A maker of process tools for 200 mm wafers needs a load lock chamber with a storage elevator. It stands in the middle of a tool with four process chambers and stores a whole batch, so that one pump-down serves every wafer. The tool's robot moves wafers in one plane, 60 mm above the chamber's underside, and can't lift them. Wafers return with traces of chlorine and hydrogen bromide, which must not condense in the store. With the power cut, the wafers must stay where they are. The entrance must never open under vacuum.

The tool fixes:
- process slits 236 × 70 mm, 245 mm from the robot's axis, 72° apart, with flat lands for their gates 228 mm from it
- robot bore 235 mm; four openings in the floor for the gates' drives, 82 × 62 mm, 186 mm from the robot's axis; five M12 posts on a 524 mm circle
- lid face 120 mm above the underside, round an opening 400 mm across; its hood gives 300 mm over the entrance neck, and 150 mm is free beside it
- entrance slit 222 × 32 mm
- pump tee between two KF40 flanges 170 mm apart
- nitrogen at 3 bar, and a separate feed at 1 bar to purge the open entrance; air at 5 bar; 115, 48 and 24 V

The maker is a vacuum equipment firm with machining, sheet metal, welding, printing and clean assembly. It buys castings, forgings, mouldings, extrusions, coatings and catalogue parts.

| Item | Target |
| --- | --- |
| Yearly volume | 100 |
| Wafers stored | 25 or more |
| Lowest to highest wafer | 15 s at most |
| Lift's step | 0.1 mm or finer |
| Pressure, store purged | 0.1 mbar or less |
| Venting | 3 min at most |
| Overpressure if venting sticks on | 100 mbar at most |
| Store's walls | 50 °C or more |
| Height below lid face, width, depth with entrance open | 1,100 × 700 × 900 mm |
| Mass | 85 kg at most |

## Design

**One plane for the robot, so the batch must move**

The robot can't change height, so each wafer has to come to its plane at 60 mm. I hang a deep well under the entrance neck and raise a rack out of it, through the chamber and into the lid's hood.

A cassette's own pitch of 6.35 mm would keep the well short. With shelves 3 mm thick it leaves gaps of 3.35 mm, too little for a wafer on a moving blade. I take a pitch of 11 mm, which leaves 8 mm: the rack rises 4 mm to take a wafer off the blade. Twenty-nine shelves give four places beyond a batch. The lift runs from -4 to 346 mm. At the top the rack stands 277 mm above the lid face, inside the 300 mm hood. At the bottom it lies wholly under the blade's plane.

**Chamber and well: two blocks and a roof**

The gates shut on lands 228 mm from the axis, but the lid's opening has a radius of only 200 mm. The bays behind the slits therefore undercut the roof. I mill them from above and close them with a separate top plate, 14 mm thick, over a cord ring.

The well is a second block, 410 × 278 × 249 mm, hollowed from its top and bolted under the neck on two dowels. A welded box would need less stock, but it puts long seams and their distortion into the vacuum wall. At 100 a year a casting is possible, yet machining can open its pores into the vacuum. Plate and block of 6061-T6 it is. Taking the well's thinnest wall, 12 mm, for a whole 215 mm side with held edges, 1 bar gives 0.1 × 215² / (2 × 12²) = 16 MPa, far below yield.

**Getting the lift's motion into the vacuum**

A welded bellows would seal the lift shaft without rubbing, but for 350 mm of stroke its closed length would use up most of the spare height. I choose two FKM rings on a polished 25 mm shaft, squeezed 21%, with a grease pocket between them. The price is drag, estimated at 60 N, and rings that wear. The shaft is 440C, induction hardened for its ball bushes, ground, hard chromed and polished for the rings. Both bushes stand on the air side of the seals.

A screw in line under a solid shaft would add another 350 mm of length: 996 + 350 exceeds 1,100 mm. So the screw stands beside the well, and an end bar joins its nut to the shaft and to a 20 mm guide rod. That offset loads the bushes. An upright, full, vented rack needs about 155 N; on a lever of 264 mm that is at most 41 N m, or 540 N on each of two bushes 75.5 mm apart. They are rated at 1,990 N. The guide rod's bushes float in O-rings, so the rod stops the bar from turning without fighting the shaft.

The screw is Tr14 × 3. At about 33% efficiency it can't be driven backwards, so the rack stays put without a brake. A size 23 stepper gives about 0.95 N m at 300 rpm. Gears of 40, 24 and 20 teeth double the speed: 10 turns a second × 3 mm = 30 mm/s. Driven directly, 308 mm from first to last wafer would take 20 s, which is too slow. The force is 0.475 × 2π / 0.003 × 0.33 = 330 N, twice the need. Bare, the gears would draw a finger in, so a guard under the motor plate closes them in. Only the screw passes through its floor, with 1.5 mm to spare all round.

**Touching wafers only at their rim**

Two combs of aluminium carry the wafers. Shelf tips 170 mm apart let the blade pass between them. The shelves fall 4.5° toward their tips and 2° toward their middles, so a wafer's edge rests at four points. A window through each comb lets the tool's light beam check every place.

**An entrance that vacuum holds shut**

A sliding gate would need a second motion to press it on its ring. I hang a leaf outside the slit instead. It rocks on two dowels, so it lies flat before the vacuum draws it in. Room air on the ring's 233 × 43 mm presses it with about 1.0 kN. Its air piston, by rack and pinion, can pull with only 308 × 16 / 34 = 145 N. Near room pressure that margin disappears, so the opening coil is also wired through a switch that closes at room pressure. The door's pilot valve stays as it was when power fails.

**Gas, warmth and pressure relief**

Nitrogen is regulated to 1 bar and metered to 24 l/min for venting. It enters through porous discs, which spread the jet. The entrance purge has its own inlet, metered to 13 l/min past a flow switch. A small bleed sweeps the well, and a 250 W mat on its back keeps traces from condensing. The pilot valves stand 15 mm off the warm well's side on phenolic spacers.

A relief valve opens when gas lifts 0.15 N of spring off a 22 mm² seat: about 70 mbar. The door piston holds the leaf up to about 140 mbar, so the relief acts first.

**How the pieces are made**

- Housings, plates, combs, brackets and the gears' guard are machined from 6061-T6. Seats that must line up are cut in one set-up.
- Gas-wetted valve bodies are machined from 316L, and most are welded into lines of bent or sawn tube. Face-seal unions split the lines where they must come apart.
- Pump lines are bent 304L tube with turned flanges. One bend each spares two seams.
- Gears are turned and hobbed. The board's cover is laser cut and folded.

Motor, screw with nut, guide rod, bearings, bushes, sensors, gauge, filter, solenoid valves, fittings, heater and O-rings are bought.

**Order of assembly**

Windows and slit rings go into the body, then the well with its mat. The shaft's seal housing, bushes and shaft follow from below, and the rack comes down through the open top. Then come bearing blocks, motor, screw, the gears' guard, guide rod and end bar, next the door and its actuator, then gas and pump lines. Front plate, board, wiring and air tubes follow, and the top plate closes the chamber.

**Check against the brief**

- Wafers: met, 29.
- Lowest to highest wafer: met, 308 / 30 = 10.3 s plus ramps.
- Lift's step: met, 0.03 mm for a full motor step.
- Pressure with the purge on: to be tested; about 0.06 mbar expected.
- Venting: to be tested. Some 53 l with the hood, at 24 l/min, takes 2.2 min.
- Overpressure: to be tested at full flow; the valve starts to lift near 70 mbar.
- Store's walls: to be tested; about 60 °C expected, with a 70 °C thermostat.
- Size: met, 996 × 630 × 774 mm, with the lift down, the door open and loose leads left out. Raised, the guide rod stands 111 mm above the lid face, within the 150 mm.
- Mass: met by estimate, 76 kg.
- Power cut: met; the screw holds the rack, as its efficiency of about 33% is under the 50% above which a load can drive it back.
- Entrance shut under vacuum: to be tested near room pressure, where it depends on the switch.
- Fixed interfaces: missed at the process slits, otherwise met: robot bore 235 mm, floor openings 82 × 62 mm at 186 mm, posts on 524 mm, lid opening 400 mm at a height of 120 mm, entrance slit 222 × 32 mm and KF40 flanges 170 mm apart are drawn as asked. A sill inside each slit leaves 60 of its 70 mm of height clear. It gives the gate 13 mm of land under the slit, where there would be 3 mm without it, so before release the buyer must agree that robot and gate can do with 25 mm below the blade's plane instead of 35, or the sill must go and the gate get its land another way.
- Volume: 100 a year suits machining with simple jigs and no moulds.

Weak spots I accept:

- The shaft's rings need changing about once a year.
- Going down under vacuum, drag and air pressure (60 + 49 N) outweigh the 90 N carriage, so the nut changes flank. The tool should approach each shelf from below.
- The gas lines stand without a bracket on two thick-walled legs, at an estimated 46 MPa. They need packing in transit and two spanners at every union.

One I don't accept yet: rods and door are bare, and behind an open panel they could crush a hand. I count on the tool's panels being interlocked, which the brief doesn't promise, so before release the buyer must confirm that opening one stops the lift and vents the door's air supply. Failing that, I have to work out guards that leave the end bar its 350 mm of stroke and the wafers their way in. Neither point is settled in the model yet: it still has the sill in each process slit, and no guards over rods and door.

design.py (build123d, millimetres) builds the pieces and their assembly, and ends with product, the parts list, where each made piece names the folder of its shop programs. Its other words: bodies: what moves as one, the first standing still; joins: how the copies of a body hold; joints: a tree, each at 0 in the pose drawn; after: joints that move first; holds_by: the pair that keeps a setting, or hand, or load; stops: copies that meet at the end of a range; couples: gears, screws, belts and cables; springs: their two ends; order: each copy with the way it comes from, and how far; show: about six seconds of the product at work; stands: false if it is held, hung or bolted down; mounted: what a wall, door or bench holds; hosted: borne by the machine named in part_of; part_of: the larger machine; in_place: wound, tied or threaded where it sits; yearly: how many are made in a year; spec: the ratings, loads, sizes and flows of such a product; drives: what moves each axis; tools: tool points with their payload; unit: two parts of one bought reducer or screw; harnesses: wires and cables with their ends, holds and runs, cut to length; tolerances: datums, sizes and fits that matter, by piece. Part 1 of 7:

FILE: design.py
"""Load lock chamber with storage elevator, for 200 mm wafers.

It lies on its front: +x is up in service, and the chamber's underside is x = 0.
The robot, the four slit valves and the hooded lid belong to the host tool; their seats are open.
Rods and door have no guard of their own: they count on the host's panels being interlocked.
Cut edges that a hand meets are broken 0.2 to 0.3 as the pieces are made, also where they are drawn square.
"""
import math
from collections import defaultdict, namedtuple
from functools import cache

from build123d import *


X, Y, Z = Vector(1, 0, 0), Vector(0, 1, 0), Vector(0, 0, 1)
ON, UNDER = (Align.CENTER, Align.CENTER, Align.MIN), (Align.CENTER, Align.CENTER, Align.MAX)
SIDES = (1, -1)

# ---------------------------------------------------------------- sizes
# Metric screws, ISO 4762
PITCH = {3: 0.5, 4: 0.7, 5: 0.8, 6: 1, 8: 1.25, 12: 1.75}
CLEARANCE = {3: 3.4, 4: 4.5, 5: 5.5, 6: 6.6}
HEAD = {3: 5.5, 4: 7, 5: 8.5, 6: 10}
COUNTERBORE = {3: 6.5, 4: 8, 5: 10, 6: 11}
KEY = {3: 2.5, 4: 3, 5: 4, 6: 5}
DOWEL_D, DOWEL_L, DOWEL_TIGHT, DOWEL_SLIP, DOWEL_SLOT = 6, 16, 5.98, 6.03, 8
SET_SCREW, SET_SCREW_L = 4, 6
SCREW_VENT = 1  # lets the gas out from under a screw that stands in vacuum
LEAD_IN, RING_LEAD_IN = 0.5, 30  # at the mouth of a fit; degrees from the axis where an O-ring enters
WIDE_BREAK = 0.3  # on the edges of chamber, top plate and well
REAM_STOCK, FINE_REAM_STOCK, RUN_OUT = 0.25, 0.2, 1  # over and under 13 across; the floor of a reamed bore stays as drilled
UNDERCUT_L, UNDERCUT_DEEP, TAP_LEAD = 2, 1.6, 1.5  # in pitches: the relief behind a male thread, and the plain bore under a tap
Thread = namedtuple("Thread", "d pitch")
Coil = namedtuple("Coil", "wire outer coils free fitted")

# Grease nipple DIN 71412 A
NIPPLE_D, NIPPLE_DEEP, NIPPLE_AF, NIPPLE_BODY, NIPPLE_HEAD, GREASE_WAY = 6, 5.5, 7, 3, 6.5, 3

# Seals
CORD, GROOVE_W, GROOVE_DEEP, GROOVE_OUT = 3.5, 4.6, 2.7, 5.5  # the groove's middle lies GROOVE_OUT outside its opening
CORD_OUT = GROOVE_OUT - (GROOVE_W - CORD) / 2 - 0.1  # a ring is stretched over its groove's inner wall
PORT_RING, PORT_CORD, PORT_GROOVE_W, PORT_GROOVE_DEEP = 45, 2.5, 3.4, 1.9
GLAND_RING = 55
FLARE, FLARE_ANGLE, FLARE_R = 0.4, 20, 0.2  # the lead-in of a ring's seat over a thread, ISO 3601-2: wider than the ring, with both edges rounded
RING_COLLAR_L, RING_COLLAR_PLAY = 1, 0.1  # a collar on the piece that screws in keeps the ring below that lead-in

# Chamber body
ROBOT_Z, FRONT_Z = 436, 22  # the robot's axis; the front face of neck and well
APOTHEM, FACETS = 245, (-108, -36, 36, 108)
REAR_CORNER, SIDE_CORNER, NECK, NECK_R = 290, 277, 167, 25
DEEP, FLOOR = 120, 22
ROOM_R, ROOM_BLEND, ROBOT_SEAT = 200, 30, 235
LAND, BAY_HALF, BAY_R, PILLAR_R = 228, 140, 10, 16  # a bay behind each facet ends in the flat land on which its slit valve shuts
TOP_T, RIM, TOP_PLAY = 14, 7, 0.5  # the top plate lies in a rebate, so that bays and seats can be milled from above
TOP_CIRCLE, TOP_NECK_HOLES = 532, ((148, -305), (122, -404))  # its screws: in the pillars, and on each side of the neck
BLADE_X = 60  # the plane in which wafers travel
SLIT_W, SLIT_H, SLIT_R = 236, 70, 25
SILL, SILL_DEEP = 10, 9  # a sill inside the slit widens the land under it
SLIT_TOP_HOLES, SLIT_TOP_X = (-102, -90, -51, 0, 51, 90, 102), 112
SLIT_LOW_HOLES, SLIT_LOW_X = (-32, 32), 7
SEAT_W, SEAT_L, SEAT_R, SEAT_AT = 82, 62, 7, 186  # seats of the slit valves
SEAT_HOLES, ROBOT_HOLES = (110, 44), 265  # at the corners of a seat; round the robot's
POST_CIRCLE = 524
ENTRY_W, ENTRY_H, ENTRY_R, ENTRY_DEEP = 222, 32, 3, 36  # slit 200 low
LID_HOLES, LID_THREAD = ((60, 225), (232, 75), (150, -232)), (6, 9)  # on each side
WINDOW_X, WINDOW_Z, WINDOW_THREAD, WINDOW_PITCH, WINDOW_THREAD_L = 55, 126, 20, 1, 8
WINDOW_D, WINDOW_T, WINDOW_SEAT, WINDOW_BORE = 18.6, 6, 12, 10
WINDOW_RING, WINDOW_CORD, WINDOW_STEP = 13, 2, 1.5
CUSHION_T, RETAINER_L, SPANNER_PIN, SPANNER_DEEP, SPANNER_CIRCLE = 0.5, 5, 2, 3, 14.5
PUMP_Y, PUMP_Z, VENT_Z = 186, 491, 630
PORT_BORE, PORT_DEEP = 35, 45

# Elevator well
WELL_L, WELL_HALF, WELL_BACK_HALF, WELL_BACK_Z, LEDGE_Z, LEDGE_R = 410, 139, 126, 271, 196, 10
WELL_FLOOR, WELL_IN_W, WELL_IN_L, WELL_FRONT_R, WELL_BACK_R = 20, 230, 215, 32, 60
WAFER_Z, WELL_HOLES_Y, WELL_HOLES_Z, WELL_DOWEL_Z = 145.5, 131, (48, 100, 182), 150
PURGE_X, PURGE_Y = -314, -61
PLATE_FROM, PLATE_L, PLATE_HALF, PLATE_T = -463, 331, 146, 10
RIB_AT, RIB_W, PLATE_R = (0, 257), 57, 3
PLATE_HOLES_X, PLATE_HOLES_Y, RIB_HOLES_Y, RIB_THREAD = (-390, -305, -220), 127, 110, (6, 12)
MAT_FROM, MAT_TO, MAT_HALF, MAT_T, MAT_NOTCH, MAT_PATCH = -405, -9, 124, 1.5, 35, (-115, 108)
TIE_MOUNT, TIE_MOUNT_H, TIE_MOUNT_X, TIE_MOUNT_Z, BOND_THREAD = 29, 5.5, (-144, -264, -384), 41, (4, 10)
PATCH, HEATER_CORD, HEATER_LEAD_X, CORD_CLAMPS_Z, EARTH_Z = (50, 26, 9), 6.5, -22, (236, 65), 235
CORD_CLAMP, CORD_CLAMP_HOLES, CORD_SQUEEZE = (28, 12, 10), 18, 0.8
TAG_T, TAG_L, TAG_BARREL, EARTH_WASHER = 0.8, 16, 3.5, (7.6, 4.1, 0.9)

# Elevator
ROD_Z, SHAFT_Y, GUIDE_Y, SCREW_Y = 86, 36, 209, 300
LIFT_LOW, LIFT_HIGH = -4, 346
SHAFT_D, SHAFT_SPIGOT, SHAFT_SPIGOT_L, SHAFT_FLAT, SHAFT_FLAT_L = 25, 20, 40, 7, 10
SHAFT_LEAD_IN = 20  # degrees
CLOCKING, CLOCKING_L = 9, 8  # two set screws so far apart on the flat turn the rack square and lock it
SLIP = 0.04  # comes off a shaft that slips into a reamed or bored hole
GLAND_PLATE, GLAND_PLATE_T, GLAND_HOLES, GLAND_BORE = 110, 10, 94, 51
HOUSING_SQUARE, HOUSING_T, HOUSING_HOLES, BOSS_D, BOSS_L = 88, 10, 96, 66, 12
HOUSING_D, HOUSING_PILOT_L, HOUSING_TUBE, HOUSING_L, SHAFT_CLEAR = 50, 30, 49, 112, 25.5
BUSH_D, BUSH_L, BUSH_TIGHT, BUSH_SHOULDER = 35, 40, 0.04, 31  # compact ball bushes, ISO 10285 series 1, on the air side of the seals; the shoulder leaves their rim free for a drift
SHAFT_RING, SEAL_GROOVE, SEAL_LAND, GREASE_POCKET = 24.5, 30.5, 2.2, (27.5, 2)  # 21% of squeeze; vacuum grease lies between the two rings
CAP_SEATS, CAP_LAND, CAP_END_PLAY = (42, 41), 30, 0.5  # the cap's nose is stepped, so that each land slides only its own length
WIPER_D, WIPER_T = 37, 6
CAP_D, CAP_T, CAP_HOLES = 62, 8, 50
BAR_X, BAR_T, BAR_H, BAR_FROM, BAR_TO, BAR_STEP, BAR_STEP_H = -819, 45, 32, 10, 316, 282, 1
BAR_POCKET, BAR_POCKET_DEEP, BAR_POCKET_Y, BAR_HOLES_Y, BAR_HOLES, BAR_THREAD = (122, 31, 4.5), 5, 120, 19, 26, (5, 10)
SHAFT_CAP_D, SHAFT_CAP_T = 28, 8
GUIDE_D, GUIDE_L, GUIDE_SEAT = 20, 700, 10
BALL_BUSH_D, BALL_BUSH_L, BALL_BUSH_OUT = 32, 42, 2
FLOAT_BORE, FLOAT_RING, FLOAT_RINGS = 33, 31.5, (7, 29)  # each ball bush floats 0.5 in two O-rings, for the errors and the growth of the heated well
KEEPER_D, KEEPER_T, KEEPER_FOOT, KEEPER_AT, KEEPER_PLAY = 20, 2, 12, 23, 0.2
SCREW_D, LEAD, SCREW_END, JOURNAL_D = 14, 3, -860, 10
NUT_D, NUT_L, NUT_NOSE, NUT_NOSE_L = 24, 18, 20, 14
NUT_PITCH, NUT_THREAD_L, GREASE_ROOM, SCREW_CLEAR = 1.5, 17, 27, 15
DRIVE_X, TAIL_X = -382, -178  # lower faces of the two bearing blocks
BLOCK_T, EAR_T, EAR_FROM, EAR_TO, ARM_H = 42, 20, 275, 316, 48
FOOT_T, FOOT_Z, FOOT_HOLES_Z, FOOT_HOLES_X, WEB_Z, WEB_TO = 14, (23, 138), (31, 124), (10, 32), 44, 264
BLOCK_BLEND = 7.5
BEARING_D, BEARING_W, BEARING_SHOULDER, BEARING_CLEAR, BEARING_FLOAT = 26, 8, 6, 22, 1  # bearing 6000
SLEEVE_D, SLEEVE_BORE, SPACER_L, LOCK_NUT_T = 14, 11, 12, 5
MOTOR_PLATE_T, MOTOR_PLATE_Y, MOTOR_PLATE_Z = 6, (249, 350), (0, 75)
MOTOR_PLATE_HOLES, MOTOR_PLATE_PINS, MOTOR_SEAT = ((256, 68), (269, 68)), ((256, 51), (281, 68)), 38.15
MODULE, BACKLASH, MOTOR_TEETH, IDLER_TEETH, SCREW_TEETH, GEAR_W, GEAR_GAP = 1, 0.1, 40, 24, 20, 8, 1
MOTOR_HUB_D, MOTOR_HUB_L, SCREW_HUB_D, SCREW_HUB_L = 20, 7, 16, 10
STUD_D, STUD_END, STUD_HEAD, STUD_HEAD_T, IDLER_FLOAT = 8, 6, 12, 2, 0.15
GUARD_WIDE, GUARD_NECK, GUARD_R, GUARD_T = (23, -23, 41), (13, 67), (3.5, 5.5), 2  # half widths, and heights from the motor's axis: 2 clear of all three gears
GUARD_DEEP, GUARD_RISE, GUARD_EAR, GUARD_HOLES, GUARD_BORE = 21, 5, (90, 12, 3), 76, 17
STOP_Y, STOP_ARM, STOP_POST_T, STOP_TIP_T, BUFFER_D, BUFFER_L, BUFFER_STUD = 236, 20, 18, 4, 20, 15, 6
DISC_D, DISC_T, PAD_T, BRACKET_T, BRACKET_W = 44, 8, 3, 10, 20
SENSOR_D, SENSOR_HOLE, SENSOR_L, SENSOR_THREAD_L, SENSOR_GAP, SENSOR_NUT, HOME_AHEAD = 8, 8.5, 40, 35, 1, 4, 16
RACK_X, RACK_BASE_T, RACK_SEAT, RACK_HALF, RACK_TIE_T, RACK_TIE_W = -302, 12, 4, 111, 5, 16
REBATE, REBATE_PLAY = 1.5, 0.05  # shoulders on base and tie set the combs square and apart
WAFER, SHELVES, SHELF_PITCH, SHELF_T, FIRST_SHELF, PICK = 200, 29, 11, 3, -277, 4  # a shelf rises PICK over the blade to take its wafer
SHELF_TIP, SHELF_ROOT, COMB_W = 85, WAFER / 2 + 1.5, 114
SHELF_FALL, SHELF_RAMP = 4.5, 2  # degrees down to a shelf's tip and to its middle: a wafer's rim rests on the faces of four ramps, clear of their edges
SHELF_RELIEF, SHELF_LIP, LIP_FOOT, LIP_TOP, SHELF_EDGE = 0.7, 1.5, 54, 56, 0.3
SIGHT_W, SIGHT_OVER, SIGHT_R = 56, 4, 5.5  # the sensor windows look through both combs, past every wafer
HUB_HOLES, COMB_HOLES = 15, 72  # the ties leave a long key its way to the hub
HUB_DOWEL_D, HUB_DOWEL_L, HUB_DOWEL_AT, HUB_DOWEL_TIGHT, HUB_SLOT = 4, 12, 8, 3.98, (5, 4.03, 1.6)  # keys the rack to its shaft

# Stepper motor, NEMA 23
MOTOR_S = 56.4  # side of the square flange
MOTOR_L = 76  # body length behind the flange's face
MOTOR_P = 47.14  # pitch of the four screw holes
MOTOR_HOLE = 5.1  # screw hole: thread's diameter (NEMA 8 to 17, tapped) or through hole (23, 34)
MOTOR_DEEP = 5  # depth of the screw hole
MOTOR_PILOT = 38.1  # centring boss's diameter
MOTOR_PH = 1.6  # centring boss's height
MOTOR_D = 8  # shaft diameter
MOTOR_SL = 21  # shaft's length from the flange's face
MOTOR_FLAT = 7.5  # from the flat, or the keyway's floor, to the shaft's far side; equal to D if round
MOTOR_CUT = 8  # width of the flat or keyway
MOTOR_CL = 15  # length of the flat or keyway from the shaft's end
MOTOR_FRONT = 5  # front end cap's thickness
MOTOR_REAR = 14  # rear end cap's thickness
MOTOR_CH = 4  # chamfer of the four corners
MOTOR_HEAD = 4.8  # room cut in the corners for screw heads, radius; 0 if the holes are tapped
MOTOR_WIRE = 1.8  # lead's outer diameter

# Circlip DIN 472 26
CLIP_T = 1.2  # ring thickness
CLIP_LUG = 4.7  # height of the lugs, across the ring
CLIP_B = 2.8  # ring's width opposite the gap
CLIP_HOLE = 2  # plier holes
CLIP_GROOVE = 27.2  # groove diameter
CLIP_GROOVE_W = 1.3  # groove width
CLIP_GAP = 5.3  # gap between the lugs, fitted

# Cross pins ISO 8752
CROSS_D = 3  # nominal diameter: that of the drilled hole
CROSS_L = 16  # length
CROSS_WALL = 0.6  # wall thickness
CROSS_CHAMFER = 0.6  # length of the tapered ends
CROSS_SLOT = 0.36  # slot width, fitted

# Entrance door and its actuator
ACTUATOR_FROM, ACTUATOR_TO, ACTUATOR_W, ACTUATOR_H = -31, 100, 35, 66
ACTUATOR_CAP_T, GASKET_SHEET, GASKET_T, ACTUATOR_FOOT, GALLERY_Z, GALLERY_STEP, NOSE_PORT_Z, REED_Z = 6, 1, 0.8, (47, 91, 18), 60, 24, 31, 21
AIR_PORT, GALLERY_D, CHANNEL, REED, REED_POCKET = 6, 6, (5, 2), (19, 6, 5), (34, 8, 3.5)
DOOR_REED, REEDS_ASIDE = (12, 6, 5), (8, 9)  # so far beyond its magnet's last place, a switch of 3 mT closes in the door's last 4 degrees
REED_SETTING, REED_LEDGE, REED_ROOM, REED_PLAY = 2.5, 9, (-15.5, -6.5, 13), 0.5  # a carrier slides so far each way on its ledge; the room's wall, step and far wall
DUCT_W, DUCT_DEEP, DUCT_R, DUCT_X, DUCT_Y = 3, 6, 8, (53, -1), (8, -12.75)  # open ducts for the switches' wires, away from pinion and door arm
CARRIER_T, CARRIER_R, CARRIER_PLAY, CARRIER_SCREW_Y, CARRIER_WASHER = 4, 2, 0.2, -11, (7, 3.2, 0.5)
BARB_THREAD_L, BARB_AF, BARB_HEX, BARB_L, BARB_BORE, ELBOW_H = 5, 8, 3, 8, 1.8, 6
MAGNET_D, MAGNET_T, MAGNET_SEAT, MAGNETS, RING_GROOVE_W = 4, 3, (4.1, 3.5), (12, 59), 3.4  # along the piston: for shut and for open
HINGE_X, HINGE_Z, HINGE_D, HINGE_BUSH_D, DOOR_SPACER_BORE = 26, 13, 10, 14, 10.2
DOOR_W, DOOR_H, DOOR_T, DOOR_R, DOOR_SWING = 250, 54, 16, 4, 90
DOVETAIL, DOVETAIL_ANGLE, DOVETAIL_ENTRY = 6, 60, 7  # the floor of the groove that holds the door's ring, its flanks, and the cutter's way in
DOOR_ARM_Y, DOOR_ARM_W, DOOR_ARM_R, DOOR_HEEL, DOOR_FLOAT = 131.5, 12, 8, 12, 0.3
ROCK_PIN_AT, ROCK_HOLE = 18, 7.25  # a second dowel, in a wide hole, limits the leaf's rocking
PIVOT_Y, PIVOT_W, PIVOT_L, PIVOT_H, PIVOT_HOLES = 159, 10, 38, 20, (-13, 13)
PINION_TEETH, PINION_W, PINION_HUB_D, PINION_HUB_L = 32, 12, 15, 9
SECTOR, SECTOR_BACK = range(-9, 2), 10  # only the teeth that mesh are left on the pinion; the rest is cut back to this radius
PISTON_D, PISTON_Z, PISTON_FROM, PISTON_RINGS, PISTON_RING, PISTON_CORD = 30, 39, -22, (5.5, 81), 25.5, 2.5
NOSE_D, NOSE_L, NOSE_RING = 28, 36, 23.5  # the piston's nose is smaller, so that its ring clears the pinion's window

# Pump lines
PIPE_D, PIPE_WALL = 40, 2
PIPE_BEND, PIPE_X, PIPE_END_Y, PIPE_SOCKET = 60, -320, 85, 4
FLANGE_D, FLANGE_T, FLANGE_HOLES = 82, 10, 63
KF_D, KF_RIM, KF_RECESS, KF_RECESS_DEEP, KF_HUB, KF_L, KF_TAPER = 55, 3, 41.2, 2.5, 44, 10, 15  # KF40 flange

# Gas lines, with unions of face seal 1/4
TUBE_D, TUBE_WALL = 6, 1
TUBE_BEND, BORE = 12, 4.6
FITTING, LEG, FLANGE_STUB = 7.9, 10.4, 7
HEAVY_D, HEAVY_FITTING, STUB_BLEND = 8, 9.5, 2  # the two legs on which the nitrogen train stands have the same bore and twice the wall: 46 MPa under its 3.1 kg
FACE_SEAL, BEAD, GLAND_L, SEAL_GASKET_T = Thread(14.29, 1.411), 7.85, 19, 0.7
MALE_L, MALE_NOSE, MALE_HEX, MALE_AF = 28, (12.2, 4.8), (15.7, 22), 15.9
NUT_MOUTH, SEAL_NUT_L, SEAL_NUT_AF, TELLTALE = 12.7, 20.6, 19.05, 1.6
DIFFUSER_D, DIFFUSER_T, PLENUM_D, PLENUM_DEEP = 38, 3, 32, 6  # porous, it is the last filter of each feed; wider than its port, it can't fall in
BLEED = 0.06  # 50 sccm into the well while its valve is open
BLEED_SQUARE, BLEED_TOP, BLEED_NECK, BLEED_L, BLEED_VALVE_Z, BLEED_PORT, BLEED_PORTS, BLEED_HOLES = 16, 34, 10, 51, 25, 2, 8, 10
BLEED_VALVE = (17, 16, 30)
FILTER_L, FILTER_D, FILTER_BEND, RISER_ARM, RISER_LEGS = 71, 20, 22, 90, (58, 30)
SWITCH_D, SWITCH_L, GAUGE_D, GAUGE_L = 48, 38, 36, 100
FILTER_SEAM, FILTER_BEAD, SWITCH_COVER, SWITCH_SEAM = 3, (1.2, 0.5), 8, 0.5  # the filter's weld from its outlet end, its radius and height; the switch's cover and its seam
SUPPLY_LEAN, VALVE_LEAN, STUB_LEAN = -4, 11, 24  # degrees from +z toward +y
STUB_X, STUB_HOLE, GAUGE_ROUND, GAUGE_DIP = (-195, -145, -95), 6.05, 52, 20
MANIFOLD_SWING, MANIFOLD_RISE, MANIFOLD_LEGS, MANIFOLD_DIP = 10, 15, (14, 22), 22
PURGE_SWING, PURGE_KNOB_SWING, SWITCH_SWING = 40, 10, 45  # degrees round the valve's line, toward -x
SWITCH_STUB_X, SWITCH_LEGS = -170, (20, 50)
ROOM_SWITCH_D, ROOM_SWITCH_L, TAB_OUT, TAB_APART, TAB, RECEPTACLE_D, RECEPTACLE_L = 20, 32, 14, 7, (0.8, 2.8, 7), 5, 16
TUBE_BORE = TUBE_D - 2 * TUBE_WALL

# Vent valve: sealed by a bellows, opened by air, shut by its spring. The gas runs along x; heights count up the stem from the line's axis
VALVE_L, VALVE_BLOCK, VALVE_STROKE = 44, (30, 24, -8, 17), 2  # the block's length, width, underside and top
VALVE_FLOOR, VALVE_ROOM, VALVE_PORT, VALVE_OUTLET, VALVE_LEDGE = 3.5, 14, 3.5, 5, 7
BELLOWS_FLANGE_D, BELLOWS_FLANGE_T, BELLOWS_SPIGOT, VALVE_RING = 18.8, 3, (15.2, 1.15), 15  # the spigot stops on the ledge at 23% of squeeze
BELLOWS_D, BELLOWS_BORE, BELLOWS_L = 13, 8, 12
TOMMY_HOLE = 2  # a pin through bonnet and collar holds the stem while its piston is tightened, so that the bellows takes no torque
STEM_D, STEM_COLLAR_T, STEM_ROD, STEM_THREAD, STEM_THREAD_L, TIP_D, TIP_T, TIP_OUT = 7, 4, 6, Thread(4, 0.7), 7.5, 5, 4, 0.5  # the tip lies deeper in the stem than the valve lifts
BONNET_AF, BONNET_HEX, BONNET_COLLAR = 22, (17.5, 29), 18
BONNET_THREAD, NECK_THREAD, NECK_L, NECK_NOSE = Thread(20, 1), Thread(12, 1), 11, 3
CYLINDER_D, CYLINDER_Z, CYLINDER_CAP_T, CYLINDER_LINES, CYLINDER_LINE = 35, (31, 73), 2, (48, 54, 60), 0.8
CYLINDER_BORE, CYLINDER_FLOOR, CYLINDER_THREAD, CYLINDER_CAP_L = 28, 46, Thread(30, 1), 7
AIR_INLET_Z, AIR_SPOT, AIR_SPOT_DEEP, AIR_WAY, AIR_WAY_AT = 39, 11, 1, 3, 10
VALVE_PISTON_Z, VALVE_PISTON_AF, VALVE_PISTON_RING = (47, 54, 60), 10, 23.5  # underside, spring seat and top
SMALL_CORD, SMALL_GROOVE_W, SMALL_GROOVE_DEEP, WRENCH_HOLE, WRENCH_CIRCLE = 1.5, 2, 1.2, 3, 9
VALVE_SPRING = Coil(2.2, 19, 3.5, 27, CYLINDER_Z[1] - VALVE_PISTON_Z[1])  # 115 N shut and 145 N open, against 290 N of air

# Metering valves: eight turns lift a needle of 20 degrees out of its port
METERING_L, METERING_BLOCK, METERING_AF, METERING_TOP, KNOB_D, KNOB_L = 36, (18, 18, -6, 13), 14, 22, 10.5, 34
METERING_FLOOR, METERING_PORT, METERING_OUTLET, METERING_THREAD, METERING_FOOT = 3.2, 2, 3.2, Thread(10, 1), 5.5
NEEDLE_TIP, NEEDLE_ANGLE, NEEDLE_D, NEEDLE_ROOT, NEEDLE_SHOULDER, NEEDLE_GROOVE, NEEDLE_THREAD = 1.2, 20, 6, 6.5, 12, 8.5, Thread(5, 0.5)
NEEDLE_END, NEEDLE_END_L, NEEDLE_FLAT, NEEDLE_FLAT_L, KNOB_Z, KNOB_SCREW, KNOB_SCREW_Z = 4, 10, 1.5, 5, 22.5, (3, 4), 5.5
NEEDLE_RING, METERING_RING, NEEDLE_LIFT, NEEDLE_SET = 3.5, 8, 4, (1.5, 0.75)  # the vent's is set to 24 slm, the door purge's to 13

# Relief valve; heights count from its face seal
RELIEF_THREAD, RELIEF_BODY_AF, RELIEF_AF, RELIEF_HEX, RELIEF_TOP = Thread(12, 1), 16, 18, (52, 70), 74
RELIEF_NOSE, RELIEF_SEAT_D, RELIEF_SEAT_Z, RELIEF_ROOM, RELIEF_OUTLET, RELIEF_OUTLET_Z = (57, 60), 5.6, 60.5, 9, 3, 65
RELIEF_THROAT, RELIEF_STEP = 5, 30
RELIEF_DISC, RELIEF_SEAL_T, RELIEF_BITE, RELIEF_HEAD_Z, RELIEF_STEM, RELIEF_GUIDE, RELIEF_LIFT = 7.5, 1, 0.1, 63, 4.5, 3, 1.5
RELIEF_SPRING = Coil(0.25, 6, 5, 11, RELIEF_HEX[1] - RELIEF_HEAD_Z)  # 0.15 N on the seat: it lifts at 70 mbar

# Regulator: the outlet's pressure squeezes a bellows, whose piston pulls the poppet onto its seat; heights count from its underside
REGULATOR, REGULATOR_H, REGULATOR_R, REGULATOR_PANEL, PANEL_DEEP = 46, 54, 6, (32, 44, 4.5), 1
REGULATOR_LINE, REGULATOR_OUTLET, REGULATOR_LID_D, REGULATOR_LID_T, REGULATOR_DISH = -17, 13, 62, 8, 44
STUB_AF, STUB_HEX_L, STUB_L, STUB_SPIGOT, STUB_SOCKET = 12, 5, 11, 2, 2.2
REGULATOR_AXIS, REGULATOR_THREAD, REGULATOR_BORE, REGULATOR_STEP, REGULATOR_DOME, REGULATOR_ROOF = 5, Thread(27, 1), 23, 9, 18, 44
SUPPLY_WAY, LID_SOCKET, LID_SCREWS, LID_GROOVE, LID_CORD, GAUGE_PORT, GAUGE_PORT_Z, SENSING_WAY = 3, 4, 52, (39, 2.7, 1.5), 2, 5, 41, 41.5
POPPET_SEAT_D, POPPET_SEAT_Z, THROAT, POPPET_D, POPPET_NECK, POPPET_TOP, POPPET_SLOT = 9, (46, 48.5), 4.5, 6.5, 2.5, 53, (1.5, 1)
POPPET_THREAD, POPPET_THREAD_L, POPPET_COLLAR, POPPET_STROKE = Thread(3, 0.5), 7.5, (4.2, 2), 1.2
SLEEVE_TOP, SLEEVE_GROOVE, SLEEVE_CORE, SLEEVE_RING, SLEEVE_HOLES = 16, 11, 19, 18.5, 20
SENSING_D, SENSING_BORE, SENSING_Z, SENSING_TOP, SENSING_BOSS, SENSING_STEM, SENSING_FOOT = 22, 14, 33, 36, (7, 24), 4, 2  # the boss is a hexagon: a deep socket holds it against the poppet's torque
ADJUSTER_THREAD, ADJUSTER_Z, ADJUSTER_HOLES = Thread(14, 1), (1, 7), 8
REGULATOR_SPRING = Coil(1.2, 12, 7, 37, SENSING_Z - ADJUSTER_Z[1])  # 29 N as the poppet shuts: 1 bar on the bellows, and 2 more on the poppet

# Flow switch: the drop over an orifice pushes a piston, with its magnet, toward a reed switch; heights count from its face seal
FLOW_SQUARE, FLOW_TOP, FLOW_INLET_AF, FLOW_INLET_HEX, FLOW_INLET_L = 25, 86, 15, 10, 18
FLOW_BORE, FLOW_FLOOR, FLOW_SPRING_ROOM, FLOW_SPRING_Z, FLOW_THREAD, FLOW_THREAD_L, FLOW_RING = 10, 44, 8, 30, Thread(12, 1), 10, 10
FLOW_PISTON_L, FLOW_STROKE, FLOW_SKIRT, FLOW_GUIDE, FLOW_NOSE, FLOW_MOUTH = 18, 4, (9, 2), (5, 2), 9, (7, 1)
FLOW_MAGNET_D, FLOW_MAGNET_L, FLOW_MAGNET_SEAT = 6, 6, 6.1
FLOW_WAY, FLOW_ORIFICE, FLOW_ORIFICE_L, FLOW_REED_Z, FLOW_REED_DEEP = 3, 1.5, 4, 46, 5.5
FLOW_SPRING = Coil(0.4, 6.5, 17.5, 22, FLOW_FLOOR + FLOW_STROKE - FLOW_SPRING_Z)  # 0.23 to 0.46 N: the piston travels between 6 and 9 slm

# Board and pilot valves, on the well's far side
BOARD_X, BOARD_Z, BOARD_L, BOARD_W, BOARD_T, BOARD_HOLES, STANDOFF, STANDOFF_TAP = -259, 130, 108, 70, 1.6, (100, 60), 10, 7
COVER_L, COVER_W, COVER_H, COVER_FLANGE, COVER_T = 120, 100, 30, 18, 1.5
BOARD_R, BOARD_HOLE, TERMINAL_IN = 2, 3.2, 4.5
LAMPS, LAMP_HOLE = range(-42, 43, 7), 4  # the cover has a hole over each
CLAMP_L, CLAMP_W, CLAMP_H, CLAMP_HOLES, CLAMP_SQUEEZE = 116, 10, 15, 100, 0.2
CLAMP_GAP = 3  # to the cover; the front clamp's screws pass beside the guide rod
LANES = (21, 31.5, 41)  # the cables of host and pilots lie in the middle, the leads to each side
TERMINALS = {  # place along the board; its front edge (1) or back edge (-1)
    "top limit": (-LANES[2], 1), "interlocks": (-LANES[1], 1), "gauge out": (-LANES[0], 1), "control": (0, 1),
    "low limit": (LANES[0], 1), "home": (LANES[1], 1), "door shut": (LANES[2], 1),
    "purge flow": (-LANES[2], -1), "gauge": (-LANES[1], -1), "atmosphere": (-LANES[0], -1), "pilots": (0, -1),
    "absolute": (LANES[0], -1), "bleed": (LANES[1], -1), "door open": (LANES[2], -1),
}
PLUS, GND, GAUGE = "+24V", "GND", ["BRIDGE_HI", "BRIDGE_LO", "WIRE", "COMP"]
WAYS = {  # the nets of each terminal block, from its first way
    "control": ["+24V_IN", GND, "LOW", "HOME", "SHUT", "OPEN", "BLEED_CMD", "VENT_CMD", "SHUT_CMD", "OPEN_CMD", "TOP"],
    "interlocks": ["ROUGH", "ATM", "FLOW"],
    "gauge out": GAUGE[::-1],
    "top limit": [PLUS, "TOP", GND],
    "low limit": [PLUS, "LOW", GND],
    "home": [PLUS, "HOME", GND],
    "door shut": [PLUS, "SHUT"],
    "purge flow": [PLUS, "FLOW"],
    "gauge": GAUGE,
    "atmosphere": [PLUS, "ATM"],
    "absolute": [PLUS, "ROUGH", GND],
    "pilots": ["ATM", "OPEN_COIL", PLUS, "SHUT_COIL", "VENT_COIL"],
    "bleed": [PLUS, "BLEED_COIL"],
    "door open": [PLUS, "OPEN"],
}
J = {name: f"J{k}" for k, name in enumerate(WAYS, 1)}
PILOT_X, PILOT_Z, PILOT, PILOT_PORTS = -75, 165, (70, 40, 36), (-18, -6, 6, 18)
PILOT_BASE, PILOT_SPACER_D, PILOT_SPACER_L = 12, 12, 15  # held so far off the heated well, the valves stay under 50 C
EXHAUST, EXHAUST_DEEP, THROTTLE_L = 5, 5, 20  # a throttle in each exhaust of the door's pilot sets its swing to a second
PILOT_VALVE_W, PILOT_VALVES, PILOT_GROMMET, PILOT_CABLE_AT = 18, 22, (8, 4), (-12, 20)

# Wiring and air tubes
AIR_TUBE, AIR_BORE, SUPPLY_TUBE, SUPPLY_BORE, BARB_BARE = 3.2, 2, 4, 2.5, 2
COIL_D, COIL_PITCH, COIL_TURNS, COIL_TIES = 100, 4.6, 3, (20, 65)  # the supply tube's spare length, tied up at these angles
TEE_BODY, STOPPER_L, COUPLING_GRIP, LOOM_D, TAILS_Z = 7, 4, 10, 6, 4
LEADS = {  # across each lead, with its sleeve
    "control": 6.4, "interlocks": 3.5, "gauge out": 3.6, "top limit": 3.5, "low limit": 3.5, "home": 3.5, "door shut": 2.3,
    "purge flow": 2.6, "gauge": 3.6, "atmosphere": 2.9, "absolute": 2.7, "pilots": 4.2, "bleed": 2.6, "door open": 2.3,
}
P_CLIP_BORES = {"Pair clip": 7.1, "Cable clip": 6.4, "Motor lead clip": 4.8}
P_CLIP_W, P_CLIP_T, P_CLIP_REACH, P_CLIP_IN = 10, 1.2, 12, 6  # from its screw to its loop, and to the front plate's edge
REEDS_LANE_X, GAUGE_CLIPS_X, UPPER_MOUNTS_Z, AIR_MOUNTS_X = -100, -280, (222, 254), (-315, -170)
Housing = namedtuple("Housing", "series rows columns pitch rim length")
PLUGS = {  # no two are alike, so none fits another's socket
    "Control plug": Housing("Micro-Fit", 2, 6, 3, 0.9, 17), "Gauge plug": Housing("Micro-Fit", 2, 4, 3, 0.9, 17),
    "Motor plug": Housing("Mini-Fit", 2, 2, 4.2, 1.2, 24), "Heater plug": Housing("Mini-Fit", 1, 3, 4.2, 1.2, 24),
}

# Sizes that follow from these
TOP_X = DEEP - TOP_T
FLARE_L = FLARE / math.tan(math.radians(FLARE_ANGLE))
RING_SEAT_DEEP, RING_SUNK = RING_COLLAR_L + SMALL_GROOVE_W, RING_COLLAR_L + SMALL_GROOVE_W / 2
HOUSING_X = -WELL_L - GLAND_PLATE_T
BOSS_X = HOUSING_X - HOUSING_T - BOSS_L
SEALS_X = [HOUSING_X + HOUSING_L - SEAL_LAND - GROOVE_W / 2 - k * (GROOVE_W + 2 * SEAL_LAND + GREASE_POCKET[1]) for k in range(2)]
CAP_SEAT_DEEP = SEALS_X[1] - GROOVE_W / 2 - SEAL_LAND - BOSS_X
CAP_NOSE_L = CAP_SEAT_DEEP - CAP_END_PLAY
BUSH_SEATS = (WIPER_T - CAP_T, CAP_NOSE_L - BUSH_L)
SHAFT_GROUND = SHAFT_D - SLIP  # hard chrome brings its running length up to h6
SHAFT_TOP = RACK_X + RACK_SEAT - BAR_X
COMB_X = RACK_X + RACK_BASE_T - REBATE
COMB_TOP = FIRST_SHELF + SHELVES * SHELF_PITCH
SPINE_Y = (SHELF_ROOT + RACK_HALF) / 2
DISC_X = BAR_X - GUIDE_SEAT + GUIDE_L
IDLER_Z = ROD_Z - MODULE * (SCREW_TEETH + IDLER_TEETH) / 2
MOTOR_Z = IDLER_Z - MODULE * (IDLER_TEETH + MOTOR_TEETH) / 2
BEARING_X = (DRIVE_X + BEARING_SHOULDER, TAIL_X + BEARING_SHOULDER + BEARING_FLOAT)
BEARING_SEAT = EAR_T - BEARING_SHOULDER
GEAR_X = DRIVE_X - MOTOR_PLATE_T - GEAR_GAP
LOCK_NUT_X = BEARING_X[1] + BEARING_W + SPACER_L
JOURNAL_X = GEAR_X - GEAR_W
JOURNAL_L = LOCK_NUT_X + 2 * LOCK_NUT_T + 2 - JOURNAL_X
BUFFER_X = BAR_X + LIFT_HIGH + BUFFER_L
LIFT_LAST = BLADE_X + PICK - FIRST_SHELF
TOP_SENSOR_X = BAR_X + (LIFT_LAST + LIFT_HIGH) / 2  # between the last wafer and the buffer
LOW_SENSORS_X = (DISC_X, DISC_X + HOME_AHEAD)
ACTUATOR_Y = -NECK - ACTUATOR_W / 2
ACTUATOR_END = ACTUATOR_TO - ACTUATOR_CAP_T - GASKET_T
PINION_R = PINION_TEETH * MODULE / 2
PISTON_STROKE = math.radians(DOOR_SWING) * PINION_R
PISTON_L = round(ACTUATOR_END - PISTON_STROKE - PISTON_FROM) - 1  # it stops short of both ends of its barrel
LEAF_ROCK = math.degrees((ROCK_HOLE - DOWEL_D) / 2 / ROCK_PIN_AT)
BARREL_FLOOR, BARREL_STEP = PISTON_FROM - 2, PISTON_FROM + NOSE_L - 2
PINION_ROOM_DEEP = (ACTUATOR_W + PINION_W) / 2 + 2
RACK_PITCH, RACK_MIDDLE, RACK_TIPS = math.pi * MODULE, HINGE_X - PISTON_FROM, PISTON_Z - HINGE_Z - PINION_R + MODULE
RACK_FLAT = (RACK_MIDDLE + (SECTOR[0] - 1) * RACK_PITCH, RACK_MIDDLE + (SECTOR[-1] + 1) * RACK_PITCH)
REEDS_X = (PISTON_FROM + MAGNETS[0] - REEDS_ASIDE[0], PISTON_FROM + MAGNETS[1] + round(PISTON_STROKE) + REEDS_ASIDE[1])


# ---------------------------------------------------------------- places
def sin(degrees):
    return math.sin(math.radians(degrees))


def cos(degrees):
    return math.cos(math.radians(degrees))


def between(a, b, degrees):
    """The direction so many degrees from a toward b."""
    return a * cos(degrees) + b * sin(degrees)


def aim(at, way, side=None):
    """A place whose z points along way and whose x points to side."""
    way = Vector(way).normalized()
    side = side or (Y if abs(way.X) > 0.9 else X)
    return Location(Plane(at, x_dir=side - way * side.dot(way), z_dir=way))


def up(x, y, z):
    """A place whose z points up in service; its x and y are the product's y and z."""
    return aim((x, y, z), X, Y)


def circle(home, d, count, start=0):
    return [home * Rot(0, 0, start + 360 * k / count) * Pos(d / 2, 0) for k in range(count)]


def corners(home, a, b):
    return [home * Pos(i * a / 2, j * b / 2) for i in SIDES for j in SIDES]


CHAMBER_AT = up(0, 0, ROBOT_Z)
WELL_AT = up(0, 0, WAFER_Z)
FRONT_PLATE_AT = Pos(PLATE_FROM, 0, FRONT_Z)
MAT_AT = Pos(0, 0, WELL_BACK_Z)
GLAND_PLATE_AT = up(-WELL_L, SHAFT_Y, ROD_Z)
HOUSING_AT = up(HOUSING_X, SHAFT_Y, ROD_Z) * Rot(0, 0, 45)
SEAL_CAP_AT = up(BOSS_X, SHAFT_Y, ROD_Z)
BAR_AT = SHAFT_AT = up(BAR_X, SHAFT_Y, ROD_Z)
SHAFT_CAP_AT = up(BAR_X - BAR_T, SHAFT_Y, ROD_Z)
RACK_BASE_AT = up(RACK_X, 0, WAFER_Z)
COMBS_AT = [up(COMB_X, 0, WAFER_Z) * Rot(0, 0, turn) for turn in (0, 180)]
RACK_TOP_AT = up(COMB_TOP, 0, WAFER_Z)
RACK_TIES_AT = [RACK_TOP_AT * Pos(0, side * COMB_HOLES / 2) for side in SIDES]
HUB_AT = up(RACK_X + RACK_SEAT, SHAFT_Y, ROD_Z)
HUB_DOWEL = HUB_AT * Pos(-HUB_DOWEL_AT, 0)
GUIDE_AT = up(BAR_X - GUIDE_SEAT, GUIDE_Y, ROD_Z)
DISC_AT = up(DISC_X, GUIDE_Y, ROD_Z)
BLOCKS_AT = [up(x, WELL_HALF, ROD_Z) for x in (DRIVE_X, TAIL_X)]
BALL_BUSHES_AT = [up(x, GUIDE_Y, ROD_Z) for x in (DRIVE_X, TAIL_X)]
KEEPERS_AT = [aim((x, GUIDE_Y, ROD_Z - KEEPER_AT), -X) for x in (DRIVE_X, TAIL_X)]
MOTOR_AT = aim((DRIVE_X, SCREW_Y, MOTOR_Z), -X, Z)
MOTOR_PLATE_AT = up(DRIVE_X - MOTOR_PLATE_T, SCREW_Y, MOTOR_Z)
MOTOR_GEAR_AT, IDLER_AT, SCREW_GEAR_AT = (aim((GEAR_X, SCREW_Y, z), -X, Z) for z in (MOTOR_Z, IDLER_Z, ROD_Z))
STOP_ARM_AT = Pos(DRIVE_X, STOP_Y, WEB_Z)
BRACKET_AT = Pos(TAIL_X, STOP_Y, WEB_Z)
SENSORS_AT = [Pos(TOP_SENSOR_X, STOP_Y, ROD_Z - BAR_H / 2 - SENSOR_GAP), *(Pos(x, GUIDE_Y, ROD_Z - DISC_D / 2 - SENSOR_GAP) for x in LOW_SENSORS_X)]
SENSOR_NUTS_AT = [Pos(place.position.X, place.position.Y, z) * Rot(0, 0, 30)
                  for place, seat in zip(SENSORS_AT, (STOP_TIP_T, BRACKET_T, BRACKET_T)) for z in (WEB_Z, WEB_Z - seat - SENSOR_NUT)]
NIPPLES_AT = [*(aim((x - BALL_BUSH_OUT + BALL_BUSH_L / 2, GUIDE_Y, WEB_Z), -Z) for x in (DRIVE_X, TAIL_X)), aim((BAR_X - BAR_T / 2, SCREW_Y, ROD_Z - BAR_H / 2), -Z)]
CLOCKING_AT = [aim((BAR_X - BAR_T / 2, SHAFT_Y + side * CLOCKING / 2, ROD_Z - BAR_H / 2), -Z) for side in SIDES]
NUT_LOCK_AT = aim((BAR_X - NUT_NOSE_L / 2, SCREW_Y, ROD_Z - BAR_H / 2), -Z)
HINGE_AT = Pos(HINGE_X, 0, HINGE_Z)
HINGE_SHAFT_AT = aim((HINGE_X, 0, HINGE_Z), Y)
PIVOTS_AT = [HINGE_AT * Pos(0, side * PIVOT_Y) for side in SIDES]
PINION_AT = aim((HINGE_X, ACTUATOR_Y - PINION_W / 2, HINGE_Z), Y, Z)
DOOR_AT = aim((BLADE_X, 0, FRONT_Z), Z, Y)
DOOR_ARMS_AT = [aim((HINGE_X, side * DOOR_ARM_Y + DOOR_ARM_W / 2, HINGE_Z), -Y) for side in SIDES]
PINS_Y = (DOOR_ARM_Y, -DOOR_ARM_Y, ACTUATOR_Y + (PINION_W + PINION_HUB_L) / 2)
ACTUATOR_AT = Pos(0, ACTUATOR_Y, 0)
ACTUATOR_GASKET_AT = up(ACTUATOR_END, ACTUATOR_Y, ACTUATOR_H / 2)
ACTUATOR_CAP_AT = ACTUATOR_GASKET_AT * Pos(0, 0, GASKET_T)
PISTON_AT = up(PISTON_FROM, ACTUATOR_Y, PISTON_Z)
CARRIERS_AT = [Pos(x, ACTUATOR_Y, REED_LEDGE) for x in REEDS_X]  # shut, open
BARBS_AT = [aim((ACTUATOR_FROM, ACTUATOR_Y, z), -X) for z in (NOSE_PORT_Z, GALLERY_Z)]
SLITS_AT = [CHAMBER_AT * Rot(0, 0, -a) * aim((0, APOTHEM, BLADE_X), Y, -X) for a in FACETS]
SEATS_AT = [CHAMBER_AT * Rot(0, 0, -a) * Pos(0, SEAT_AT, FLOOR) for a in FACETS]
TOP_PLATE_AT = CHAMBER_AT * Pos(0, 0, TOP_X)
WINDOWS_AT = [aim((WINDOW_X, side * NECK, WINDOW_Z), Y * side) for side in SIDES]

PUMP_PORTS = [aim((0, side * PUMP_Y, PUMP_Z), -X, Y * -side) for side in SIDES]  # far, near
KF_AT = [aim((PIPE_X, side * PIPE_END_Y, PUMP_Z), Y * side) for side in SIDES]
VENT_PORT = aim((0, 0, VENT_Z), -X)
PURGE_PORT = Pos(PURGE_X, PURGE_Y, WELL_BACK_Z) * Rot(0, 0, 45)
BOARD_SEAT = aim((BOARD_X, WELL_HALF, BOARD_Z), Y)
STANDOFFS_AT = corners(BOARD_SEAT, *BOARD_HOLES)
CLAMPS_AT = [BOARD_SEAT * Pos(0, side * ((COVER_W + CLAMP_W) / 2 + CLAMP_GAP), CLAMP_H) for side in SIDES]
PILOT_AT = aim((PILOT_X, WELL_HALF + PILOT_SPACER_L, PILOT_Z), Y)
PILOT_PORTS_AT = [aim((u, -PILOT[1] / 2, PILOT_BASE / 2), -Y) for u in PILOT_PORTS]  # door shut, door open, vent valve, supply
EXHAUSTS_AT = [aim((u, PILOT[1] / 2, PILOT_BASE / 2), Y) for u in PILOT_PORTS[:2]]
PILOT_BARBS_AT = [PILOT_AT * place for place in PILOT_PORTS_AT]
PILOT_CABLE = aim((-(PILOT_VALVES + PILOT_VALVE_W) / 2, *PILOT_CABLE_AT), -X)
TIE_MOUNTS_AT = {  # each bundle runs along its mount's x
    **{f"door air mount {k}": aim((x, -WELL_HALF, TIE_MOUNT_Z), -Y) for k, x in enumerate(TIE_MOUNT_X, 1)},
    # On the well's far side and front, and under the drive block
    "door air mount 4": aim((-385, WELL_HALF, 172), Y, between(X, Z, 45)),
    **{f"door air mount {k}": aim((x, WELL_BACK_HALF, UPPER_MOUNTS_Z[0]), Y) for k, x in enumerate(AIR_MOUNTS_X, 5)},
    "pilot air mount": aim((AIR_MOUNTS_X[1], WELL_BACK_HALF, UPPER_MOUNTS_Z[1]), Y),
    "trunk mount": aim((-265, WELL_BACK_HALF, UPPER_MOUNTS_Z[1]), Y, Z),
    "pilots mount": aim((-155, WELL_HALF, PILOT_Z - PILOT_CABLE_AT[0]), Y),
    "cord mount": aim((HEATER_LEAD_X, WELL_HALF, 150), Y, Z),
    "door open mount": aim((REEDS_LANE_X, WELL_HALF, 70), Y, Z),
    "reeds mount 1": aim((-45, -120, FRONT_Z), -Z),
    **{f"reeds mount {k}": aim((REEDS_LANE_X, y, FRONT_Z), -Z, Y) for k, y in enumerate((-30, 115), 2)},
    "top limit mount": aim((DRIVE_X + BLOCK_T / 2, 180, WEB_Z), -Z),
}
P_CLIPS = {  # the piece and its screw's place, with the bundle along x and the loop toward y
    **{f"gauge clip {k}": ("Pair clip", aim((GAUGE_CLIPS_X, side * (PLATE_HALF - P_CLIP_IN), FRONT_Z - PLATE_T), -Z, -Y)) for k, side in enumerate((1, 0, -1), 1)},
    "sensors clip": ("Pair clip", aim((-140, PLATE_HALF - P_CLIP_IN, FRONT_Z - PLATE_T), -Z, -X)),
    "control clip": ("Cable clip", aim((-350, PLATE_HALF - P_CLIP_IN, FRONT_Z - PLATE_T), -Z, -X)),
    "door air clip": ("Cable clip", aim((-436, PLATE_HALF, 7), Y, -between(X, Z, 45))),
    "motor clip": ("Motor lead clip", aim((DRIVE_X, 334, 64), X, -Z)),
}
CLIPS_UNDER, CLIP_ON_EDGE, CLIP_AT_MOTOR = slice(5), slice(5, 6), slice(6, 7)
CORD_CLAMPS_AT = [aim((HEATER_LEAD_X, y, z), Y) for y, z in zip((WELL_BACK_HALF, WELL_HALF), CORD_CLAMPS_Z)]
EARTH_AT, BOND_AT = aim((MAT_PATCH[0], WELL_BACK_HALF, EARTH_Z), Y, -Z), Pos(-14, -102, WELL_BACK_Z)  # the heater's earth, and the host's bonding strap
REGULATOR_PORTS = [aim((REGULATOR_LINE, 0, 0), -Z), *(aim((side * (REGULATOR / 2 - PANEL_DEEP), 0, z), X * side)
                                                      for side, z in ((-1, REGULATOR_OUTLET), (1, GAUGE_PORT_Z)))]  # on its body: bleed, outlet, gauge
WELL_DOWELS = [up(0, side * WELL_HOLES_Y, WELL_DOWEL_Z) for side in SIDES]
BLOCK_DOWELS = [aim((x + BLOCK_T / 2, WELL_HALF, z), Y) for x in (DRIVE_X, TAIL_X) for z in FOOT_HOLES_Z]
MOTOR_DOWELS = [aim((DRIVE_X, y, z), -X) for y, z in MOTOR_PLATE_PINS]
DOOR_DOWELS = [aim((x, side * DOOR_W / 2, HINGE_Z), Y * side) for x in (BLADE_X, BLADE_X - ROCK_PIN_AT) for side in SIDES]

# Each place lies on the tapped face, with z toward the head; grip is from there to the head.
Screws = namedtuple("Screws", "m length grip places")
SCREWS = {
    "Well screw": Screws(6, 70, 58, [up(0, side * WELL_HOLES_Y, z) for side in SIDES for z in WELL_HOLES_Z]),
    "Top plate screw": Screws(6, 20, 7, [*circle(TOP_PLATE_AT, TOP_CIRCLE, 5, 90), *(TOP_PLATE_AT * Pos(side * u, v) for u, v in TOP_NECK_HOLES for side in SIDES)]),
    "Front plate screw": Screws(6, 20, PLATE_T, [aim((x, side * PLATE_HOLES_Y, FRONT_Z), -Z) for side in SIDES for x in PLATE_HOLES_X]),
    "Gland plate screw": Screws(5, 16, 5, corners(aim(GLAND_PLATE_AT.position, -X), GLAND_HOLES, GLAND_HOLES)),
    "Housing screw": Screws(5, 12, 4, circle(aim(HOUSING_AT.position, -X), HOUSING_HOLES, 4)),
    "Seal cap screw": Screws(4, 12, 4, circle(aim(SEAL_CAP_AT.position, -X), CAP_HOLES, 6, 30)),
    "Vented hub screw": Screws(4, 16, RACK_BASE_T - RACK_SEAT, circle(HUB_AT, HUB_HOLES, 3)),
    "Vented comb screw": Screws(4, 20, RACK_BASE_T - REBATE, corners(aim((COMB_X, 0, WAFER_Z), -X), 2 * SPINE_Y, COMB_HOLES)),
    "Vented tie screw": Screws(4, 12, RACK_TIE_T, corners(RACK_TOP_AT, 2 * SPINE_Y, COMB_HOLES)),
    "Shaft screw": Screws(6, 20, 7, [aim((BAR_X - SHAFT_SPIGOT_L, SHAFT_Y, ROD_Z), -X)]),
    "Guide rod screw": Screws(6, 30, 18, [aim(GUIDE_AT.position, -X)]),
    "Stop disc screw": Screws(6, 20, DISC_T, [DISC_AT]),
    "Block screw": Screws(6, 25, FOOT_T, [aim((x + dx, WELL_HALF, z), Y) for x in (DRIVE_X, TAIL_X) for dx in FOOT_HOLES_X for z in FOOT_HOLES_Z]),
    "Keeper screw": Screws(4, 12, BALL_BUSH_OUT + KEEPER_PLAY + KEEPER_T, KEEPERS_AT),
    "Motor screw": Screws(4, 10, MOTOR_FRONT, corners(up(DRIVE_X, SCREW_Y, MOTOR_Z), MOTOR_P, MOTOR_P)),
    "Motor plate screw": Screws(5, 16, MOTOR_PLATE_T, [aim((DRIVE_X, y, z), -X) for y, z in MOTOR_PLATE_HOLES]),
    "Gear guard screw": Screws(3, 8, GUARD_EAR[2], [aim((DRIVE_X - MOTOR_PLATE_T, SCREW_Y + side * GUARD_HOLES / 2, MOTOR_Z), -X) for side in SIDES]),
    "Stop arm screw": Screws(6, 30, STOP_ARM, [aim((DRIVE_X + dx, STOP_Y, WEB_Z), -Z) for dx in FOOT_HOLES_X]),
    "Bracket screw": Screws(6, 20, BRACKET_T, [aim((TAIL_X + dx, STOP_Y, WEB_Z), -Z) for dx in FOOT_HOLES_X]),
    "Pivot screw": Screws(4, 20, 12, [aim((HINGE_X + dx, side * PIVOT_Y, FRONT_Z), -Z) for side in SIDES for dx in PIVOT_HOLES]),
    "Actuator screw": Screws(5, 20, 11, [aim((x, ACTUATOR_FOOT[2] / 2 - NECK, FRONT_Z), -Z) for x in (ACTUATOR_FOOT[0] + 9, ACTUATOR_FOOT[1] - 9)]),
    "Actuator cap screw": Screws(3, 10, 3 + GASKET_T, corners(ACTUATOR_GASKET_AT, ACTUATOR_W - 10, ACTUATOR_H - 14)),
    "Carrier screw": Screws(3, 10, CARRIER_T + CARRIER_WASHER[2], [place * aim((0, CARRIER_SCREW_Y, 0), -Z) for place in CARRIERS_AT]),
    "Flange screw": Screws(6, 20, FLANGE_T, [place for port in (*PUMP_PORTS, VENT_PORT, PURGE_PORT) for place in circle(port, FLANGE_HOLES, 4)]),
    "Board screw": Screws(3, 6, BOARD_T, [place * Pos(0, 0, STANDOFF) for place in STANDOFFS_AT]),
    "Cover screw": Screws(4, 10, COVER_T, [BOARD_SEAT * Pos(side * (COVER_L / 2 + COVER_FLANGE - 7), 0) for side in SIDES]),
    "Clamp screw": Screws(4, 40, 2 * CLAMP_H, [place * Pos(side * CLAMP_HOLES / 2, 0, -CLAMP_H) for place in CLAMPS_AT for side in SIDES]),
    "Pilot screw": Screws(4, 35, PILOT_SPACER_L + PILOT_BASE, [PILOT_AT * Pos(side * (PILOT[0] - PILOT_SPACER_D) / 2, 0, -PILOT_SPACER_L) for side in SIDES]),
    "Cord clamp screw": Screws(4, 20, CORD_CLAMP[2], [place * Pos(side * CORD_CLAMP_HOLES / 2, 0) for place in CORD_CLAMPS_AT for side in SIDES]),
    "Earth screw": Screws(4, 10, TAG_T + EARTH_WASHER[2], [EARTH_AT]),
    "Clip screw": Screws(3, 8, 2 * P_CLIP_T + CARRIER_WASHER[2], [place for _, place in P_CLIPS.values()]),
}

# ---------------------------------------------------------------- the run of the gas lines
FITTED = defaultdict(list)  # piece: its places
WELDS = []  # orbital and TIG welds
BENT = {}  # bent tube: its corners, from its first end
Weldment = namedtuple("Weldment", "way gasket steps")
WELDMENTS = {}


def xyz(point):
    return [round(v, 4) for v in Vector(point)]
